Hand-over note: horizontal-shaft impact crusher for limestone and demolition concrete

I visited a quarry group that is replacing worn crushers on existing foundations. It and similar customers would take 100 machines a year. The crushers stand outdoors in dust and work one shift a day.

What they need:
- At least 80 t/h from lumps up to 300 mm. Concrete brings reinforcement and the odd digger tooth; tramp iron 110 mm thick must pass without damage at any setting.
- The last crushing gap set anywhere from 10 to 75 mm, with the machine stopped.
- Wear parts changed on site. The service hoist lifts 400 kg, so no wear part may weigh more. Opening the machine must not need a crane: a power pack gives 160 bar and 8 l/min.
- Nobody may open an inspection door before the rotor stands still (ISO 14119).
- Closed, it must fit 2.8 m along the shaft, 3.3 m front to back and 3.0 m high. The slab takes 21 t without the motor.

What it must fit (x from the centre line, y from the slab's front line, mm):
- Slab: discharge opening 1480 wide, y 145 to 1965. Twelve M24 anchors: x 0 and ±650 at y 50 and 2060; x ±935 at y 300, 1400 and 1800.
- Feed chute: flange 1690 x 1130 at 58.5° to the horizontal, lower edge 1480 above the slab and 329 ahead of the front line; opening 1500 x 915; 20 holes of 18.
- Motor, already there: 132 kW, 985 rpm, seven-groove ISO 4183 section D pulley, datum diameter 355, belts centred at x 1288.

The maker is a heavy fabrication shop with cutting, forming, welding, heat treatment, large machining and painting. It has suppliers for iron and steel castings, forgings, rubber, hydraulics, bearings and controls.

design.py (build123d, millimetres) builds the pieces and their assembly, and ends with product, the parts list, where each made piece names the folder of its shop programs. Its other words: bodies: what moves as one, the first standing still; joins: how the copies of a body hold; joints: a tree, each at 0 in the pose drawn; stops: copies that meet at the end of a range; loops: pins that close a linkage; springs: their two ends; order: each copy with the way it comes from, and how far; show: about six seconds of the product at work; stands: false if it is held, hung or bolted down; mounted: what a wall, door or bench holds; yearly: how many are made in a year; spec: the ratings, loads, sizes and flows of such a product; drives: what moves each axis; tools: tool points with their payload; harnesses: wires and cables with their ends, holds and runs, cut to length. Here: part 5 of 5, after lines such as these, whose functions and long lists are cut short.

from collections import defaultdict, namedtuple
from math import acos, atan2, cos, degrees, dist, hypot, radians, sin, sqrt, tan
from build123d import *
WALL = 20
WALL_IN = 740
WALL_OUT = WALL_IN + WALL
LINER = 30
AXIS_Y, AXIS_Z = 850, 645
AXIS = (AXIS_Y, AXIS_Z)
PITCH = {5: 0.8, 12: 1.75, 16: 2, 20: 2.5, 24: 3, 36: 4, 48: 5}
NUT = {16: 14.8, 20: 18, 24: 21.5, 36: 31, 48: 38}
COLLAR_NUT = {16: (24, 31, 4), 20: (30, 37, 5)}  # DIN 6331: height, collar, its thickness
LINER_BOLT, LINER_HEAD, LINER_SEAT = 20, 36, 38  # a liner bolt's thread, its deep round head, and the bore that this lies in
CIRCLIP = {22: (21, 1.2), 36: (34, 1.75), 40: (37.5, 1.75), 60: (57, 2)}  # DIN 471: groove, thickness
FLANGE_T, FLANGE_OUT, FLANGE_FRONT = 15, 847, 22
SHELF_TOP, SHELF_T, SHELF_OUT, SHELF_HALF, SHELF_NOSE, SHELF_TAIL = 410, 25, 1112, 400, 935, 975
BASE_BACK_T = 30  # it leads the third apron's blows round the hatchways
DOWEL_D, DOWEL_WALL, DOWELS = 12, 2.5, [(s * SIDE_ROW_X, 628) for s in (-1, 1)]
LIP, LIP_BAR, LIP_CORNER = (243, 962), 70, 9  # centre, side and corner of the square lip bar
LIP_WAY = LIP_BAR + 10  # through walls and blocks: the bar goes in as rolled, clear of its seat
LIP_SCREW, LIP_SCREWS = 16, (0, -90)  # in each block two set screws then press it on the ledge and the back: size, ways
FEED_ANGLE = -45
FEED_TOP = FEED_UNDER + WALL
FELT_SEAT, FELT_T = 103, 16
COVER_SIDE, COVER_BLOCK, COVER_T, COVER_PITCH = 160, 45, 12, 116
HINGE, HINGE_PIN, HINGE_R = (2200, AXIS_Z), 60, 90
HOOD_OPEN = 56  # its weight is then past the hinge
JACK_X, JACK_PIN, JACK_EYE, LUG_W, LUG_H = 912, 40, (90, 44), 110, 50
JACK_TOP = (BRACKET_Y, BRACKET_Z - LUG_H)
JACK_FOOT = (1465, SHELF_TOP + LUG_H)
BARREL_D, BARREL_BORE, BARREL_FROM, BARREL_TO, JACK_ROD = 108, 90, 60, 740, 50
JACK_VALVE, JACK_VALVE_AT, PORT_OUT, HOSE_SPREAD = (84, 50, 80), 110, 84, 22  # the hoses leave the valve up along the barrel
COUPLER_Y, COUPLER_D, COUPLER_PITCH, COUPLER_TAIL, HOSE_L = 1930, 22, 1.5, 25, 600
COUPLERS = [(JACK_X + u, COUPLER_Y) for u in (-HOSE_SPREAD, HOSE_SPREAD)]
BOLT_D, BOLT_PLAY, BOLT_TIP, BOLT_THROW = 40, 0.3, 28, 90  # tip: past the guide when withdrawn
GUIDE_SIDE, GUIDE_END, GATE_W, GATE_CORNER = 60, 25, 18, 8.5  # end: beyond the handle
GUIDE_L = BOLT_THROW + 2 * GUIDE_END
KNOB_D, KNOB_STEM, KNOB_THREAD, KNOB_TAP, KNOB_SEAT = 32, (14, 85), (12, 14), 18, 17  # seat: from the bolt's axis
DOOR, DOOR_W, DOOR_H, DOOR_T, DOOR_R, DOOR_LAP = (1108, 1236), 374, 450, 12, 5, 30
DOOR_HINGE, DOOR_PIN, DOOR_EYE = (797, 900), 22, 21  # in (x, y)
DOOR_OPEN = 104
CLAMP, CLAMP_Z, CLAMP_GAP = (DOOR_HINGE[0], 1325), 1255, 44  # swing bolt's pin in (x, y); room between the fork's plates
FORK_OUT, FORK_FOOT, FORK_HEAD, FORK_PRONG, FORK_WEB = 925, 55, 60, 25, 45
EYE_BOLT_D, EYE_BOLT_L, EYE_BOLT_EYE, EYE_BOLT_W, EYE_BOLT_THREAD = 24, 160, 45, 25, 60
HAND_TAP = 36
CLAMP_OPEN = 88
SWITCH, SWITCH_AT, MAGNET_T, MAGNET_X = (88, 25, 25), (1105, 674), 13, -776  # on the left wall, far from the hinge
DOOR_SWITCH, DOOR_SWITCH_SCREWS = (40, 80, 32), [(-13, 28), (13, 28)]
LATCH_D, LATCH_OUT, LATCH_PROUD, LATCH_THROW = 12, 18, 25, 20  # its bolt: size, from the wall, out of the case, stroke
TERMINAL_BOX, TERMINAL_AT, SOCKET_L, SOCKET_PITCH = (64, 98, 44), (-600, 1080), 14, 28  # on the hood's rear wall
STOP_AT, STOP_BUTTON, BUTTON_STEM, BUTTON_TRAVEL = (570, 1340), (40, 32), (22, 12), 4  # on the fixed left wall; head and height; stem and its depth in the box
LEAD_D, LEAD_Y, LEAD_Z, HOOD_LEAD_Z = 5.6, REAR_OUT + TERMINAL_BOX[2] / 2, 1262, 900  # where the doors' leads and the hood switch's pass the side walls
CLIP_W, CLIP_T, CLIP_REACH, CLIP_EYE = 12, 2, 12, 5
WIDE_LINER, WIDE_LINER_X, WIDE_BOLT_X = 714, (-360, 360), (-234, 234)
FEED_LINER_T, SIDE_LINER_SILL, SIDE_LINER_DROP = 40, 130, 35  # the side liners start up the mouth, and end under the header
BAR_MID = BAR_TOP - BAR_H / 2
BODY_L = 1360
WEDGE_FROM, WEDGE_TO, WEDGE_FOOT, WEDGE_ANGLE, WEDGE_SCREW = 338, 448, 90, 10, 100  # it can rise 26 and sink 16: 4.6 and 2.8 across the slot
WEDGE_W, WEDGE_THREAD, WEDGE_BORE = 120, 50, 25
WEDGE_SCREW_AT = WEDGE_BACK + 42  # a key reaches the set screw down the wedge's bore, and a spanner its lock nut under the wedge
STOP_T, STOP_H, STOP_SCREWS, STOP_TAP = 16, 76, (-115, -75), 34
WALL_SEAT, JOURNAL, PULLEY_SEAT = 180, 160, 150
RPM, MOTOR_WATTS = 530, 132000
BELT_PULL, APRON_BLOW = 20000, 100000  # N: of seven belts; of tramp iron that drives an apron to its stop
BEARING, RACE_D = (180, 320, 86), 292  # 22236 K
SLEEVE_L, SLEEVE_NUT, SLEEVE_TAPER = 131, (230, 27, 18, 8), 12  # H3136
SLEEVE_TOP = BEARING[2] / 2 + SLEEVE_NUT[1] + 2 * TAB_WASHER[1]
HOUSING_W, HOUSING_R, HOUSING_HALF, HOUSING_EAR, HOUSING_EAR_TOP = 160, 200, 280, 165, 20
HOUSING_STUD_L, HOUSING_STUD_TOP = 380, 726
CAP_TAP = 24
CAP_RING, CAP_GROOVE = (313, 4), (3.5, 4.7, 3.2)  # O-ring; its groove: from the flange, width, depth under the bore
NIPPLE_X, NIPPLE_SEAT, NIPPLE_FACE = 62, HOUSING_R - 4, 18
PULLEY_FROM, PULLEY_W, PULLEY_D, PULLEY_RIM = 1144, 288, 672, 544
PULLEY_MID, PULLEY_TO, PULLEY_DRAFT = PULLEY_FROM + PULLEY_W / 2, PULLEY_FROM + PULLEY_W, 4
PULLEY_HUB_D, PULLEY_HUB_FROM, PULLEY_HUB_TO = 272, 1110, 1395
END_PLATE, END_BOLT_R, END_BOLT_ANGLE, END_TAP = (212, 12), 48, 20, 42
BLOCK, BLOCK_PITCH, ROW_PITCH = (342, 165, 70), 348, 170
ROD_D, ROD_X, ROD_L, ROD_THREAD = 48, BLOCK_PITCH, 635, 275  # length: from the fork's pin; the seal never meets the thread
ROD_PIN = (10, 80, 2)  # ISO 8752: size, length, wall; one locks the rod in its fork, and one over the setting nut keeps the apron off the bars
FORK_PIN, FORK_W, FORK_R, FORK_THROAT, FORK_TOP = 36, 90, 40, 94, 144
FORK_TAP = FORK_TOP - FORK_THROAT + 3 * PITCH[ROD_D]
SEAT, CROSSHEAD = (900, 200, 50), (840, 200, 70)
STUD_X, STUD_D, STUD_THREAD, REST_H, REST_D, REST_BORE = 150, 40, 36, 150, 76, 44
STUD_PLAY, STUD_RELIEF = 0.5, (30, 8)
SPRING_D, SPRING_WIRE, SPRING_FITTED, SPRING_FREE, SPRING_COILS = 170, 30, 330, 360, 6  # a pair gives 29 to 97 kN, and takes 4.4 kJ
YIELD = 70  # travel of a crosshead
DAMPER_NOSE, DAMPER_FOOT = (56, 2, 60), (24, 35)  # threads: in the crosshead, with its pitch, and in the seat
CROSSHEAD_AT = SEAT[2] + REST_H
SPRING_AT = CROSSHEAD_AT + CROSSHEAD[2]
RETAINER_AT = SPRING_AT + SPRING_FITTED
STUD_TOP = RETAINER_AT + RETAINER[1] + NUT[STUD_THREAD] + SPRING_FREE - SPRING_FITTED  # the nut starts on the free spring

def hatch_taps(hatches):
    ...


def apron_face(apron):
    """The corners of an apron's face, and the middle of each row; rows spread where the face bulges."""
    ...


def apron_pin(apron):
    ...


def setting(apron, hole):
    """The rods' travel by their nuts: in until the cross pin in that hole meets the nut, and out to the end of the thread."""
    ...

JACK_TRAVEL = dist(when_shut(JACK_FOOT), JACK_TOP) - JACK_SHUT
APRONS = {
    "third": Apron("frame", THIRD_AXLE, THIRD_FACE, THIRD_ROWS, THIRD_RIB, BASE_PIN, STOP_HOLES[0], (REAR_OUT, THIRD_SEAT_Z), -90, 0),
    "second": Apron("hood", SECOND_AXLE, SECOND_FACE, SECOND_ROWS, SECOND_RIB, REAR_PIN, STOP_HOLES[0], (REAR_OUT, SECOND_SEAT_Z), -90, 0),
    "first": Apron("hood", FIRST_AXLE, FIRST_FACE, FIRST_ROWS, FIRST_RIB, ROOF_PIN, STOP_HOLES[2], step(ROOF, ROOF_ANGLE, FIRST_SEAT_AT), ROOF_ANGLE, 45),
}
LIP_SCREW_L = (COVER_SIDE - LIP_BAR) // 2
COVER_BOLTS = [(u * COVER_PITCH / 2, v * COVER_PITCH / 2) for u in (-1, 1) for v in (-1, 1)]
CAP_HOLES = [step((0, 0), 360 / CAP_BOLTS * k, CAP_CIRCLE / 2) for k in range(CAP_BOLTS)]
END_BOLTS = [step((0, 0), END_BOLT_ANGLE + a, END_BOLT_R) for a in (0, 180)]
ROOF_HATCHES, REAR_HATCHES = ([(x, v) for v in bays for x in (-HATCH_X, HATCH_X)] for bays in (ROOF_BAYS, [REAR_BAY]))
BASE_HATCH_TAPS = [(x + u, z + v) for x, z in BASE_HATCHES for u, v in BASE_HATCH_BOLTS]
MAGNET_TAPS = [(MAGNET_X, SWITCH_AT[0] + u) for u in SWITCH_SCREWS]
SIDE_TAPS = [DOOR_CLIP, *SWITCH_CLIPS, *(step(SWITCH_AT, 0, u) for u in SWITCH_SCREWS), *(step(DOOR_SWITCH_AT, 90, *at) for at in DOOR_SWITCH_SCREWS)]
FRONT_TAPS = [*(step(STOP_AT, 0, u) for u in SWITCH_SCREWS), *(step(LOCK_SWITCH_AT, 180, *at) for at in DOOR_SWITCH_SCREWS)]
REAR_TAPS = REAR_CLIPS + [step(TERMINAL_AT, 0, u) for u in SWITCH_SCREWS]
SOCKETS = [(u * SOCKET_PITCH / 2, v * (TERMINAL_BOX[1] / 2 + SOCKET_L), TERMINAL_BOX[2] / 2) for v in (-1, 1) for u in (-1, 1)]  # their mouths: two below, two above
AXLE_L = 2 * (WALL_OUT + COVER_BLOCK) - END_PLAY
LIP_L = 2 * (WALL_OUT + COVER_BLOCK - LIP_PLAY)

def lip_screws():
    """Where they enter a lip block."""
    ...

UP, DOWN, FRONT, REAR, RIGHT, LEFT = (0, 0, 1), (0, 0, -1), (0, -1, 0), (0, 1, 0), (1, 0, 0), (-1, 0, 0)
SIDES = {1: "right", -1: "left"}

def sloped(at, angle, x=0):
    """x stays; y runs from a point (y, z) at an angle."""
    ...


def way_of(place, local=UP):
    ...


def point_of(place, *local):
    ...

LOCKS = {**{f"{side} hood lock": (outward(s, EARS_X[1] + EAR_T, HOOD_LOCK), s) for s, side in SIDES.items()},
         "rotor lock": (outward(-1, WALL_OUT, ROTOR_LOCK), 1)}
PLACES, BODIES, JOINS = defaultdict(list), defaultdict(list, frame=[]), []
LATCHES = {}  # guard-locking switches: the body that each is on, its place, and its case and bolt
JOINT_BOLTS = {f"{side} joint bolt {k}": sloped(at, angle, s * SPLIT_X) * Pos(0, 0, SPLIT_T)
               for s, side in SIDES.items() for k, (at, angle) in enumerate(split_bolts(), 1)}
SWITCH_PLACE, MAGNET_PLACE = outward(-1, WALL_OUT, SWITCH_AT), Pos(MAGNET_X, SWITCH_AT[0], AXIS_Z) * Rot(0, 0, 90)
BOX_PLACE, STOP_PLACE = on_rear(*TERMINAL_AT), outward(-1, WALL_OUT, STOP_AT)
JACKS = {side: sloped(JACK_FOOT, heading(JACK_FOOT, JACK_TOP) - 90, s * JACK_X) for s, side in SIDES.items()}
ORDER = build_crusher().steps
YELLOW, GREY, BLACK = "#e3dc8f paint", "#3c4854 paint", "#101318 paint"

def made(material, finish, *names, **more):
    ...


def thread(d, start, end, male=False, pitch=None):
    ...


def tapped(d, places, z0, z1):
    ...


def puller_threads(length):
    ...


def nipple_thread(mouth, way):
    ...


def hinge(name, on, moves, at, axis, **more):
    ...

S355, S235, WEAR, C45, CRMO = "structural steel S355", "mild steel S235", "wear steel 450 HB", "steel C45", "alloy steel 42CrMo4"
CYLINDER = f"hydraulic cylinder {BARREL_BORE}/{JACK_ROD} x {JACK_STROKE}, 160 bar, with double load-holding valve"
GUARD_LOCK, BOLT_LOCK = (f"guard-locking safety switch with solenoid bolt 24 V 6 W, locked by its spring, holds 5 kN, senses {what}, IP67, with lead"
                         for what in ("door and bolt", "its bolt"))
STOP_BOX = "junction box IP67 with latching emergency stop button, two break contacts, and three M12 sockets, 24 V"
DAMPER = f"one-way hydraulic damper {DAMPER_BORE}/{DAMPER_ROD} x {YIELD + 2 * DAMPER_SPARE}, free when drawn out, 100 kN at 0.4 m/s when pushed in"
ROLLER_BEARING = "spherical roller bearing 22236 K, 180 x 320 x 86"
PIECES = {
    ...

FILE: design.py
    **made(S355, GREY, "Rod fork", threads=tapped(ROD_D, [(0, 0)], FORK_TOP, FORK_TOP - FORK_TAP)),
    **made("bronze CuAl10", "bronze", "Slide block"),
    **made(WEAR, GREY, *[name for name in PLACES if name[:-1].endswith(" liner ")],
           "End liner", "Rear liner", "Upper feed liner", "Lower feed liner", "Knee liner", "Wall liner", "Door liner", "Base hatch"),
    **made("alloy steel 34CrNiMo6", GREY, "Blow bar", "Apron liner"),
    **made(C45, YELLOW, "Jack pin", "Door pin", "Labyrinth ring", "Outer labyrinth ring"),
    **made(C45, YELLOW, "Hinge pin", threads=[nipple_thread((0, 0, HINGE_PIN / 5), DOWN)]),
    **made(C45, "steel", "Fork pin", "Locating ring", "Abutment ring"),
    **made(C45, "steel", "Apron axle", threads=puller_threads(AXLE_L)),
    **made(WEAR, GREY, "Lip bar", threads=puller_threads(LIP_L)),
    **made(C45, "blackened steel", "Lock bolt", threads=[thread(KNOB_THREAD[0], *[(0, y - KNOB_SEAT, GUIDE_L - GUIDE_END) for y in (0, KNOB_TAP)])]),
    **made("rubber NBR", "black rubber", "Rod seal"),
    **made("rubber EPDM", "black rubber", "Hatch gasket", "Base hatch gasket"),
    **made("foam", "black foam", "Door gasket"),  # EPDM sponge
    **made("cast iron", BLACK, "Pulley", inside=YELLOW),
    **made(S355, BLACK, "End plate", "Notch plate"),
    **made(S355, YELLOW, "Axle block", threads=tapped(16, COVER_BOLTS, COVER_BLOCK, 0)),
    **made(S355, YELLOW, "Lip block", threads=[*tapped(16, COVER_BOLTS, COVER_BLOCK, 0),
                                               *(thread(LIP_SCREW, *(point_of(at, 0, 0, z) for z in (0, (LIP_WAY - COVER_SIDE) / 2))) for at in lip_screws())]),
    **made(S355, YELLOW, "Base back", threads=tapped(16, BASE_HATCH_TAPS, 0, BASE_BACK_T)),
    **made(S355, YELLOW, "Left housing side", threads=tapped(5, FRONT_TAPS, 0, WALL)),
    **made(S355, YELLOW, "Shelf", threads=[thread(COUPLER_D, (*at, 0), (*at, SHELF_T), pitch=COUPLER_PITCH) for at in COUPLERS]),
    **made(S355, YELLOW, "Rear wall", threads=tapped(16, hatch_taps(REAR_HATCHES), 0, WALL) + tapped(5, REAR_TAPS, 0, WALL)),
    **made(S355, YELLOW, "Roof", threads=tapped(16, hatch_taps(ROOF_HATCHES), WALL, 0)),
    **made(S355, YELLOW, "Hood side", threads=tapped(5, SIDE_TAPS, WALL, 0)),
    **made(S355, YELLOW, "Base rear flange", threads=tapped(5, MAGNET_TAPS, FLANGE_T, 0)),
    **made(S355, YELLOW, "Adjuster seat", threads=tapped(STUD_THREAD, [(s * STUD_X, 0) for s in SIDES], SEAT[2], 0) + tapped(DAMPER_FOOT[0], [(0, 0)], SEAT[2], 0)),
    **made(S355, YELLOW, "Crosshead", threads=[thread(DAMPER_NOSE[0], (0, 0, CROSSHEAD[2]), (0, 0, 0), pitch=DAMPER_NOSE[1])]),
    **made(S355, YELLOW, "Hand nut", threads=tapped(EYE_BOLT_D, [(0, 0)], 0, HAND_TAP)),
    **made(CRMO, "blackened steel", "Adjusting rod", threads=[thread(ROD_D, (0, 0, ROD_L), (0, 0, ROD_L - ROD_THREAD), True),
                                                              thread(ROD_D, (0, 0, FORK_THROAT), (0, 0, FORK_THROAT + FORK_TAP), True)]),
    **made(C45, "blackened steel", "Spring stud", threads=[thread(STUD_THREAD, (0, 0, 1), (0, 0, SEAT[2] - STUD_RELIEF[1]), True),
                                                           thread(STUD_THREAD, (0, 0, STUD_TOP), (0, 0, RETAINER_AT + STUD_RELIEF[1]), True)]),
    **made(S355, GREY, "Backing bar", threads=[t for s in SIDES for t in tapped(16, [(u, BAR_MID) for u in STOP_SCREWS], s * BODY_L / 2, s * (BODY_L / 2 - STOP_TAP))]),
    **made(C45, GREY, "Wedge", threads=[thread(24, (WEDGE_SCREW_AT, WEDGE_FROM, 0), (WEDGE_SCREW_AT, WEDGE_FROM + WEDGE_THREAD, 0))]),
    **made(CRMO, YELLOW, "Shaft", threads=tapped(20, END_BOLTS, PULLEY_HUB_TO - 3, PULLEY_HUB_TO - 3 - END_TAP)),
    **made("cast steel", YELLOW, "Bearing housing", threads=[
        *(t for s in SIDES for t in tapped(12, CAP_HOLES, s * HOUSING_W / 2, s * (HOUSING_W / 2 - CAP_TAP))),
        *(nipple_thread((0, NIPPLE_SEAT, x), FRONT) for x in (-NIPPLE_X, NIPPLE_X))]),
    **{name: {"bought": f"wear-plate bolt with deep countersunk head and nib, M{LINER_BOLT}x{length}", "material": "steel", "finish": finish,
              "threads": [thread(LINER_BOLT, (0, 0, -length), (0, 0, -LINER), True)]}
       for name, length, finish in (("Liner bolt", 80, YELLOW), ("Bare liner bolt", 70, "blackened steel"), ("Door liner bolt", 70, YELLOW))},
    **{name: {"bought": f"collar nut DIN 6331 M{d}", "material": "steel", "finish": finish, "threads": tapped(d, [(0, 0)], 0, COLLAR_NUT[d][0])}
       for name, d, finish in (("Liner nut", 20, YELLOW), ("Bare liner nut", 20, "blackened steel"), ("Flange nut", 16, YELLOW))},
    "Cover bolt": {"bought": "ISO4017 M16x35", "material": "steel", "finish": YELLOW},
    "Flange bolt": {"bought": "ISO4017 M16x55", "material": "steel", "finish": YELLOW},
    "Washer M24": {"bought": "ISO7089 M24", "material": "steel", "finish": YELLOW},
    "Housing stud": {"bought": f"ROD M24x{HOUSING_STUD_L}", "material": "steel", "finish": YELLOW},
    "Housing nut": {"bought": "ISO4032 M24", "material": "steel", "finish": YELLOW},
    "Shelf nut": {"bought": "ISO7040 M24", "material": "steel", "finish": YELLOW},
    "Joint bolt": {"bought": "ISO4017 M24x55", "material": "steel", "finish": YELLOW},
    "Joint washer": {"bought": "heavy washer 25 x 50 x 6", "material": "steel", "finish": YELLOW},
    "Joint nut": {"bought": "weld nut M24, plain steel", "material": S235, "finish": YELLOW, "threads": tapped(24, [(0, 0)], 0, NUT[24])},
    "Bearing cover bolt": {"bought": "ISO4017 M12x35", "material": "steel", "finish": YELLOW},
    "End bolt": {"bought": "ISO4017 M20x50", "material": "steel", "finish": BLACK},
    "Wedge screw": {"bought": f"ISO4026 M24x{WEDGE_SCREW}"},
    "Lip screw": {"bought": f"ISO4026 M{LIP_SCREW}x{LIP_SCREW_L}", "material": "steel", "finish": YELLOW},
    "Hub screw": {"bought": "ISO10642 M12x30"},
    "Wedge nut": {"bought": "ISO4032 M24"},
    "Stop screw": {"bought": "ISO10642 M16x45"},
    "Apron bolt": {"bought": "ISO4017 M24x100", "material": "steel", "finish": GREY},
    "Apron nut": {"bought": "ISO7040 M24"},
    **{name: {"bought": f"ISO4032 M{ROD_D}", "material": "steel", "finish": "blackened steel"} for name in ("Setting nut", "Jam nut")},
    "Rod pin": {"bought": f"spring pin ISO 8752 {ROD_PIN[0]} x {ROD_PIN[1]}", "material": "spring steel", "finish": "blackened steel"},
    "Stud nut": {"bought": "ISO7040 M36", "material": "steel", "finish": YELLOW},
    **{f"Circlip {d}": {"bought": f"retaining clip DIN 471 {d}", "material": "spring steel", "finish": "blackened steel", "flexible": True} for d in CIRCLIP},
    "Eye bolt": {"bought": f"eye bolt DIN 444 M24x{EYE_BOLT_L}", "material": "steel", "finish": "blackened steel",
                 "threads": [thread(EYE_BOLT_D, (EYE_BOLT_L, 0, 0), (EYE_BOLT_L - EYE_BOLT_THREAD, 0, 0), True)]},
    "Lock handle": {"bought": "lever with ball knob, 14 x 100, M12", "material": "steel", "finish": "red paint", "grams": 130,
                    "threads": [thread(KNOB_THREAD[0], (0, 0, 0), (0, 0, -KNOB_THREAD[1]), True)]},
    "Pulley key": {"bought": "parallel key DIN 6885 A 36 x 20 x 250", "material": "steel", "finish": "steel"},
    "Locking assembly": {"bought": "self-centring shaft locking assembly 200 x 260", "material": "steel", "finish": "steel", "grams": 8700},
    "Bearing inner": {"bought": ROLLER_BEARING, "material": "steel", "finish": "steel", "grams": 14000},
    "Bearing outer": {"bought": ROLLER_BEARING, "material": "steel", "finish": "steel", "grams": 15000},
    "Adapter sleeve": {"bought": "adapter sleeve H3136", "material": "steel", "finish": "steel",
                       "threads": [thread(BEARING[0], (0, 0, SLEEVE_TOP), (0, 0, BEARING[2] / 2), True, 3)]},
    "Tab washer": {"bought": "tab washer DIN 5406 MB36", "material": "steel", "finish": "steel"},
    "Sleeve nut": {"bought": "slotted lock nut DIN 981 KM36", "material": "steel", "finish": "steel",
                   "threads": [thread(BEARING[0], (0, 0, 0), (0, 0, SLEEVE_NUT[1]), pitch=3)]},
    "Grease nipple": {"bought": "grease nipple DIN 71412 A M10x1", "material": "steel", "finish": YELLOW, "threads": [thread(10, (0, 0, 0), (0, 0, -6), True, 1)]},
    "Apron spring": {"bought": f"compression spring {SPRING_WIRE} x {SPRING_D} x {SPRING_FREE} free, {SPRING_COILS} coils, ends ground, 485 N/mm",
                     "material": "spring steel", "finish": BLACK, "grams": 18500},
    "Damper case": {"bought": DAMPER, "material": "steel", "finish": BLACK, "grams": 6500,
                    "threads": [thread(DAMPER_NOSE[0], (0, 0, 0), (0, 0, -DAMPER_NOSE[2]), True, DAMPER_NOSE[1])]},
    "Damper rod": {"bought": DAMPER, "material": "steel", "finish": "chrome", "grams": 3400,
                   "threads": [thread(DAMPER_FOOT[0], (0, 0, 0), (0, 0, -DAMPER_FOOT[1]), True)]},
    "Jack barrel": {"bought": CYLINDER, "material": "steel", "finish": YELLOW, "grams": 24000},
    "Jack rod": {"bought": CYLINDER, "material": "steel", "finish": YELLOW, "grams": 15000},
    "Hood switch": {"bought": "coded magnetic safety switch 24 V 0.1 A, two contacts, off at 12 mm, IP67, with lead", "material": "PA6-GF30", "finish": "red plastic", "grams": 90},
    "Switch magnet": {"bought": "coded magnet actuator 88 x 25 x 13", "material": "PA6-GF30", "finish": "red plastic", "grams": 45},
    "Terminal box": {"bought": "junction box IP67 with four M12 sockets, 24 V", "material": "aluminium A380", "finish": YELLOW, "grams": 280},
    "Stop box": {"bought": STOP_BOX, "material": "aluminium A380", "finish": "yellow paint", "grams": 320},
    "Stop button": {"bought": STOP_BOX, "material": "PA6-GF30", "finish": "red plastic", "grams": 25},
    "Door switch": {"bought": GUARD_LOCK, "material": "zinc", "finish": YELLOW, "grams": 480},
    "Switch bolt": {"bought": GUARD_LOCK, "material": "stainless steel 304", "finish": "steel", "grams": 40},
    "Lock switch": {"bought": BOLT_LOCK, "material": "zinc", "finish": YELLOW, "grams": 480},
    "Lock switch bolt": {"bought": BOLT_LOCK, "material": "stainless steel 304", "finish": "steel", "grams": 40},
    "Switch screw": {"bought": "ISO4762 M5x16"},
    "Door switch screw": {"bought": "ISO4762 M5x45"},
    "Cable clip": {"bought": "lined P-clip DIN 3016, 6 x 12", "material": "steel", "finish": "zinc steel"},
    "Cable bush": {"bought": "cable grommet 16 x 22", "material": "rubber EPDM", "finish": "black rubber"},
    "Dowel": {"bought": f"spring pin ISO 8752 {DOWEL_D} x {2 * FLANGE_T}", "material": "spring steel", "finish": YELLOW},
    "Hinge bush": {"bought": "plain bush ISO 4379 C 60 x 70 x 60", "material": "bronze CuSn12", "finish": "bronze"},
    "Apron bush": {"bought": "graphite-plugged plain bush ISO 4379 C 80 x 90 x 80", "material": "bronze CuAl10", "finish": "bronze"},
    "Shaft felt": {"bought": f"felt sealing strip DIN 5419, {WALL} x {FELT_T}", "material": "felt", "finish": "dark grey felt"},
    "Hood seal": {"bought": "EPDM sponge sealing strip 50 x 10", "material": "foam", "finish": "black foam"},
    "Lip seal": {"bought": "radial shaft seal DIN 3760 A 180 x 210 x 15", "material": "rubber NBR", "finish": "black rubber"},
    "Cover ring": {"bought": f"ORING {CAP_RING[0]}x{CAP_RING[1]}", "material": "rubber NBR"},
    "Oil coupler": {"bought": "hydraulic quick coupler ISO 7241 A 10, bulkhead M22x1.5", "material": "steel", "finish": "zinc steel",
                    "threads": [thread(COUPLER_D, (0, 0, 0), (0, 0, -SHELF_T - 4), True, COUPLER_PITCH)]},
}

SLACK = {side: 720 - 75 * s for s, side in SIDES.items()}  # about two turns of a hand nut leave its lever hanging down
SHUT = {"hood": 0}
RELEASED = dict.fromkeys(LATCHES, LATCH_THROW)
LIFTED = {f"{name}.turn": -90 * hand for name, (_, hand) in LOCKS.items()}
AT_REST, AS_SET = ({f"{which} {joint}": 0 for which in APRONS} for joint in ("crosshead", "gap setting"))
NUT_TURN = 360 / PITCH[ROD_D]  # degrees to a millimetre of setting
WIDEST = {}
UNBOLTED = {name: 360 * 19 for name in JOINT_BOLTS}
JOINTS = [hinge("rotor", "frame", "rotor", (0, *AXIS), LEFT),
          hinge("hood", "frame", "hood", (0, *HINGE), LEFT, range=[0, HOOD_OPEN], after=UNBOLTED, holds_by=["Jack barrel-1", "Jack rod-1"]),
          {"name": "stop button", "type": "slide", "on": "frame", "moves": "stop button", "at": point_of(STOP_PLACE, 0, 0, TERMINAL_BOX[2]),
           "axis": RIGHT, "range": [0, BUTTON_TRAVEL]}]
STOPS = [{"joint": "hood", "at": 0, "between": ["Hood flange-1", "Base rear flange-1"]},
         {"joint": "hood", "at": HOOD_OPEN, "between": ["Hood side-1", "Heel stop-1"]}]
LOOPS, SPRINGS, BLOWS, DRIVES, HOSES = [], [], [], [], []
for name, seat in JOINT_BOLTS.items():
    JOINTS.append({"name": name, "type": "screw", "on": "hood", "moves": name, "at": point_of(seat, 0, 0, 0), "axis": way_of(seat),
                   "pitch": PITCH[24], "range": [0, UNBOLTED[name]], "comes_out": True})
for name, (host, place, unit) in LATCHES.items():
    JOINTS.append({"name": name, "type": "slide", "on": host, "moves": name, "at": point_of(place, 0, DOOR_SWITCH[1] / 2 - LATCH_THROW, LATCH_OUT),
                   "axis": way_of(place, FRONT), "range": [0, LATCH_THROW]})
    DRIVES.append({"joint": name, "by": unit, "rated": 5, "peak": 10, "speed": 100, "brake": False})
for name, (seat, _) in LOCKS.items():  # the handle's weight keeps it in either notch
    freed = {**({"rotor latch": LATCH_THROW} if name == "rotor lock" else {}), f"{name}.turn": LIFTED[f"{name}.turn"]}
    STOPS += [{"joint": f"{name}.slide", "at": at, "between": [BODIES[name][-1], f"Lock guide-{list(LOCKS).index(name) + 1}"]} for at in (0, BOLT_THROW)]
    JOINTS.append({"name": name, "type": "turn-slide", "on": "frame", "moves": name, "at": point_of(seat, 0, 0, GUIDE_L / 2), "axis": way_of(seat, DOWN),
                   "range": {"turn": sorted([0, LIFTED[f"{name}.turn"]]), "slide": [0, BOLT_THROW]}, "after": freed})
for k, (which, apron) in enumerate(APRONS.items()):
    seat = sloped(apron.seat, apron.slope)
    swing, head, rods, blocks, gap = (f"{which} {part}" for part in ("apron", "crosshead", "rods", "blocks", "gap setting"))
    narrow, wide = setting(apron, apron.stop)  # with new bars
    backed_off = {f"{which} {side} {nut}": NUT_TURN * end for nut, end in (("jam nut", wide), ("setting nut", narrow)) for side in SIDES.values()}
    JOINTS += [{"name": head, "type": "slide", "on": apron.host, "moves": head, "at": point_of(seat, STUD_X, 0, CROSSHEAD_AT), "axis": way_of(seat),
                "range": [0, YIELD], "after": {**SHUT, gap: 0}, "holds_by": "load"},
               {"name": gap, "type": "slide", "on": head, "moves": rods, "at": point_of(seat, ROD_X, 0, SPRING_AT), "axis": way_of(seat),
                "range": [narrow, wide], "after": {**SHUT, head: 0, **backed_off}, "holds_by": [f"Setting nut-{2 * k + 1}", f"Crosshead-{k + 1}"]},
               hinge(swing, apron.host, swing, (0, *apron.axle), RIGHT),
               {"name": blocks, "type": "slide", "on": swing, "moves": blocks, "at": [ROD_X, *apron_pin(apron)], "axis": way_of(seat, REAR)}]
    for piece, height, room in (("jam nut", CROSSHEAD_AT, narrow), ("setting nut", SPRING_AT, wide)):
        for s, side in SIDES.items():  # the four nuts are turned alike, then each pair is tightened on the crosshead
            nut = f"{which} {side} {piece}"
            others = {name: turn for name, turn in backed_off.items() if name != nut}
            JOINTS.append({"name": nut, "type": "screw", "on": rods, "moves": nut, "at": point_of(seat, s * ROD_X, 0, height), "axis": way_of(seat, DOWN),
                           "pitch": PITCH[ROD_D], "range": [NUT_TURN * narrow, NUT_TURN * wide], "after": {**SHUT, head: 0, **others, gap: room}})
            WIDEST |= {nut: NUT_TURN * wide, gap: wide}
    LOOPS.append({"between": [blocks, rods], "at": [ROD_X, *apron_pin(apron)], "axis": RIGHT})
    STOPS += [{"joint": head, "at": 0, "between": [f"Crosshead-{k + 1}", f"Crosshead rest-{2 * k + 1}"]},
              {"joint": head, "at": YIELD, "between": [f"Spring sleeve-{2 * k + 1}", f"Spring retainer-{2 * k + 1}"]},
              {"joint": f"{which} right setting nut", "at": NUT_TURN * narrow, "between": [f"Setting nut-{2 * k + 1}", f"Rod pin-{4 * k + 3}"]}]
    SPRINGS += [{"copy": f"Apron spring-{2 * k + n}", "from": [apron.host, point_of(seat, s * STUD_X, 0, RETAINER_AT)],
                 "to": [head, point_of(seat, s * STUD_X, 0, SPRING_AT)]} for n, s in enumerate(SIDES, 1)]
    toe = sloped(apron_face(apron)[1][-1], apron.rows[-1])
    BLOWS.append({"on": f"{which.title()} apron plate-1", "newtons": APRON_BLOW, "way": way_of(toe), "at": point_of(toe, 0, 0, BLOCK[2])})
for n, (s, side) in enumerate(SIDES.items(), 1):
    jack, barrel, rod = JACKS[side], f"{side} barrel", f"{side} rod"
    door, lock, bolt, nut = (f"{side} {part}" for part in ("door", "door lock", "swing bolt", "hand nut"))
    slack = SLACK[side]
    JOINTS += [hinge(barrel, "frame", barrel, (s * JACK_X, *JACK_FOOT), LEFT),
               {"name": f"{side} jack", "type": "slide", "on": barrel, "moves": rod, "at": point_of(jack, 0, 0, BARREL_TO), "axis": way_of(jack),
                "range": [0, JACK_TRAVEL], "after": UNBOLTED},
               hinge(door, "hood", door, (s * DOOR_HINGE[0], DOOR_HINGE[1], DOOR[1]), (0, 0, -s), range=[0, DOOR_OPEN],
                     after={lock: LATCH_THROW, nut: slack, bolt: CLAMP_OPEN}, holds_by="hand"),
               hinge(bolt, "hood", bolt, (s * CLAMP[0], CLAMP[1], CLAMP_Z), (0, 0, s), range=[0, CLAMP_OPEN], after={nut: slack},
                     holds_by=[f"Hand nut-{n}", f"Door fork-{2 * n}"]),
               {"name": nut, "type": "screw", "on": bolt, "moves": nut, "at": [s * FORK_OUT, CLAMP[1], CLAMP_Z], "axis": [s, 0, 0],
                "pitch": PITCH[24], "range": [0, 360 * 11], "comes_out": True}]
    LOOPS.append({"between": [rod, "hood"], "at": [s * JACK_X, *JACK_TOP], "axis": RIGHT})
    DRIVES.append({"joint": f"{side} jack", "by": [f"Jack barrel-{n}", f"Jack rod-{n}"], "rated": 100000, "peak": 100000, "speed": 10, "brake": True})
    for line, (x, y) in zip(("open", "shut"), COUPLERS):
        port = point_of(jack, s * (x - JACK_X), PORT_OUT, JACK_VALVE_AT + JACK_VALVE[2] / 2)
        HOSES.append({"name": f"{side} {line} hose", "runs": [["valve", HOSE_L, "coupler"]],
                      "ends": {"valve": {"on": f"Jack barrel-{n}", "by": "fitting", "at": port, "out": way_of(jack)},
                               "coupler": {"on": f"Oil coupler-{len(HOSES) + 1}", "by": "fitting", "at": [s * x, y, SHELF_TOP + COUPLER_TAIL], "out": UP}},
                      "cables": [{"kind": "hydraulic hose 13x6", "d": 13, "from": "valve", "to": "coupler"}]})


CONTACTS = [("A in", "brown", 0.1), ("A out", "white", 0.1), ("B in", "blue", 0.1), ("B out", "black", 0.1)]
SOLENOID = [("release +24V", "pink", 0.25), ("release 0V", "grey", 0.25)]


def switch_cable(name, cores):
    return [{"kind": f"{len(cores)}x0.25 cable", "d": LEAD_D, "from": "switch", "to": "plug",
             "cores": [[f"{name} {net}", str(k), str(k), colour, amps] for k, (net, colour, amps) in enumerate(cores, 1)]}]


def clip_holds(clips):
    places = {k: PLACES["Cable clip"][k - 1] for k in clips}
    return {f"clip {k}": {"by": f"Cable clip-{k}", "at": point_of(place, 0, CLIP_REACH, CLIP_EYE), "along": way_of(place, RIGHT)} for k, place in places.items()}

def plug(piece, place, socket, pins):
    mouth = SOCKETS[socket]
    return {"on": f"{piece}-1", "by": f"M12 {pins}", "at": point_of(place, *mouth), "out": UP if mouth[1] > 0 else DOWN, "keyed": "labels, and the leads' lengths"}


def latch_lead(name, latch, end, clips, run):
    """A guard-locking switch's own lead, through its clips to a box."""
    _, place, (case, _) = LATCHES[latch]
    return {"name": name, "runs": [["switch", *run, "plug"]], "cables": switch_cable(name, CONTACTS + SOLENOID), "holds": clip_holds(clips),
            "ends": {"switch": {"on": case, "by": "lead", "at": point_of(place, 0, -DOOR_SWITCH[1] / 2, 7), "out": way_of(place, FRONT)}, "plug": end}}


def through_wall(s, z):
    return [[s * x, LEAD_Y, z] for x in (WALL_OUT + 10, WALL_IN - 10)]


LEADS = [
    latch_lead("Right door switch", "right door lock", plug("Terminal box", BOX_PLACE, 2, 8), [1, 3, 4, 5],
               [250, "clip 1", 625, *through_wall(1, LEAD_Z), "clip 3", 485, "clip 4", 485, "clip 5", 155]),
    latch_lead("Left door switch", "left door lock", plug("Terminal box", BOX_PLACE, 3, 8), [2], [250, "clip 2", 525, *through_wall(-1, LEAD_Z)]),
    latch_lead("Lock switch", "rotor latch", plug("Stop box", STOP_PLACE, 0, 8), [], [200]),
    {"name": "Hood switch", "runs": [["switch", 265, "clip 6", 455, "clip 7", 450, *through_wall(-1, HOOD_LEAD_Z), "plug"]],
     "cables": switch_cable("Hood switch", CONTACTS), "holds": clip_holds([6, 7]),
     "ends": {"switch": {"on": "Hood switch-1", "by": "lead", "at": point_of(SWITCH_PLACE, 12 - SWITCH[0] / 2, 0, SWITCH[2] - 7), "out": REAR},
              "plug": plug("Terminal box", BOX_PLACE, 1, 4)}},
]
ROTOR_TORQUE = round(0.96 * MOTOR_WATTS / radians(6 * RPM))  # N m, after the belts

product = {
    "name": "Impact crusher 1214",
    "yearly": 100,
    "pieces": PIECES,
    "bodies": dict(BODIES),
    "joins": JOINS,  # welds are MAG fillet welds
    "joints": JOINTS,
    "stops": STOPS,
    "loops": LOOPS,
    "springs": SPRINGS,
    # The rotor is driven at its pulley by seven D belts from a 132 kW, 985 rpm motor that stands apart on the foundation.
    "drives": DRIVES,
    "tools": [{"on": "Lower feed liner-1", "at": point_of(sloped(LIP, FEED_ANGLE), WIDE_LINER_X[0], -200, FEED_TOP + FEED_LINER_T), "payload_kg": 350}],
    # Oil: 160 bar, 8 l/min from a power pack that stands apart -> four couplers -> hoses -> each jack's load-holding valve.
    # Emergency stop: 24 V, 0.1 A from a safety relay of its own in the plant -> the stop box's upper socket -> the button alone, on two
    # channels. It drops the motor and the power pack, wherever the hood stands; the load-holding valves then hold the hood.
    # Guards: 24 V, 0.1 A from a second safety relay -> terminal box -> three leads -> both door switches and the hood switch, and
    # -> stop box -> lead -> the rotor lock's switch, all four in series on two channels; any of them stops the motor and bars its start.
    # Release: 24 V, 0.75 A from the standstill monitor in the plant's starter -> the same boxes and leads -> the three solenoids.
    # The rotor runs on for minutes; until it stands, the doors and the rotor's lock bolt stay locked and the power pack stays off.
    # Power: 400 V, 240 A goes to the motor only, and does not reach the machine.
    "harnesses": [*LEADS, *HOSES],
    "order": ORDER,
    "stands": False,
    "mounted": ["Foot plate-1"],
    "show": [
        {"move": {"rotor": 360, **SHUT}, "seconds": 0.8, "steady": True},
        *[{"move": {"rotor": 540 + 180 * k, **AT_REST, **AS_SET, head: YIELD, **SHUT}, "seconds": 0.4, "steady": True} for k, head in enumerate(reversed(AT_REST))],
        {"move": {"rotor": 1080, "stop button": BUTTON_TRAVEL, **AT_REST, **AS_SET, **SHUT}, "seconds": 0.5},
        {"move": {**WIDEST, **AT_REST, **SHUT}, "seconds": 0.6},
        {"move": {**RELEASED, **{f"{side} hand nut": turn for side, turn in SLACK.items()}}, "seconds": 0.2},
        {"move": {f"{side} swing bolt": CLAMP_OPEN for side in SLACK}, "seconds": 0.2},
        *[{"move": {f"{side} door": angle for side in SLACK}, "seconds": 0.4} for angle in (90, 0)],  # a tipping hood would slam an open door
        {"move": {f"{side} swing bolt": 0 for side in SLACK}, "seconds": 0.2},
        {"move": {**UNBOLTED, **{f"{side} hand nut": 0 for side in SLACK}}, "seconds": 0.3},
        {"move": {"hood": HOOD_OPEN, **AT_REST, **WIDEST}, "seconds": 1.4},
        {"move": {"rotor": 1170, **LIFTED}, "seconds": 0.5},
        {"move": {f"{name}.slide": BOLT_THROW for name in LOCKS}, "seconds": 0.3},
        {"move": dict.fromkeys(LIFTED, 0), "seconds": 0.3},
    ],
    "spec": {
        "grams": 19_000_000,
        "watts": MOTOR_WATTS,
        "size": [2545, 3000, 2690],
        "mates": [["Shaft-1", f"keyed shaft {PULLEY_SEAT}"], ["Pulley-1", f"keyed hub {PULLEY_SEAT}"]],
        # Nine tenths of the belts' torque reach the stone; bearings and windage take the rest.
        "work": [{"drive": "rotor", "by": "motor", "out": "rotor", "travel": 360, "newtons": 900 * ROTOR_TORQUE, "rated": 1000 * ROTOR_TORQUE}],
        "loads": [{"joint": "rotor", "newton_metres": ROTOR_TORQUE},
                  {"on": "Pulley-1", "newtons": BELT_PULL, "way": REAR, "at": [PULLEY_MID, AXIS_Y - PULLEY_D / 2, AXIS_Z]}, *BLOWS],
    },
}
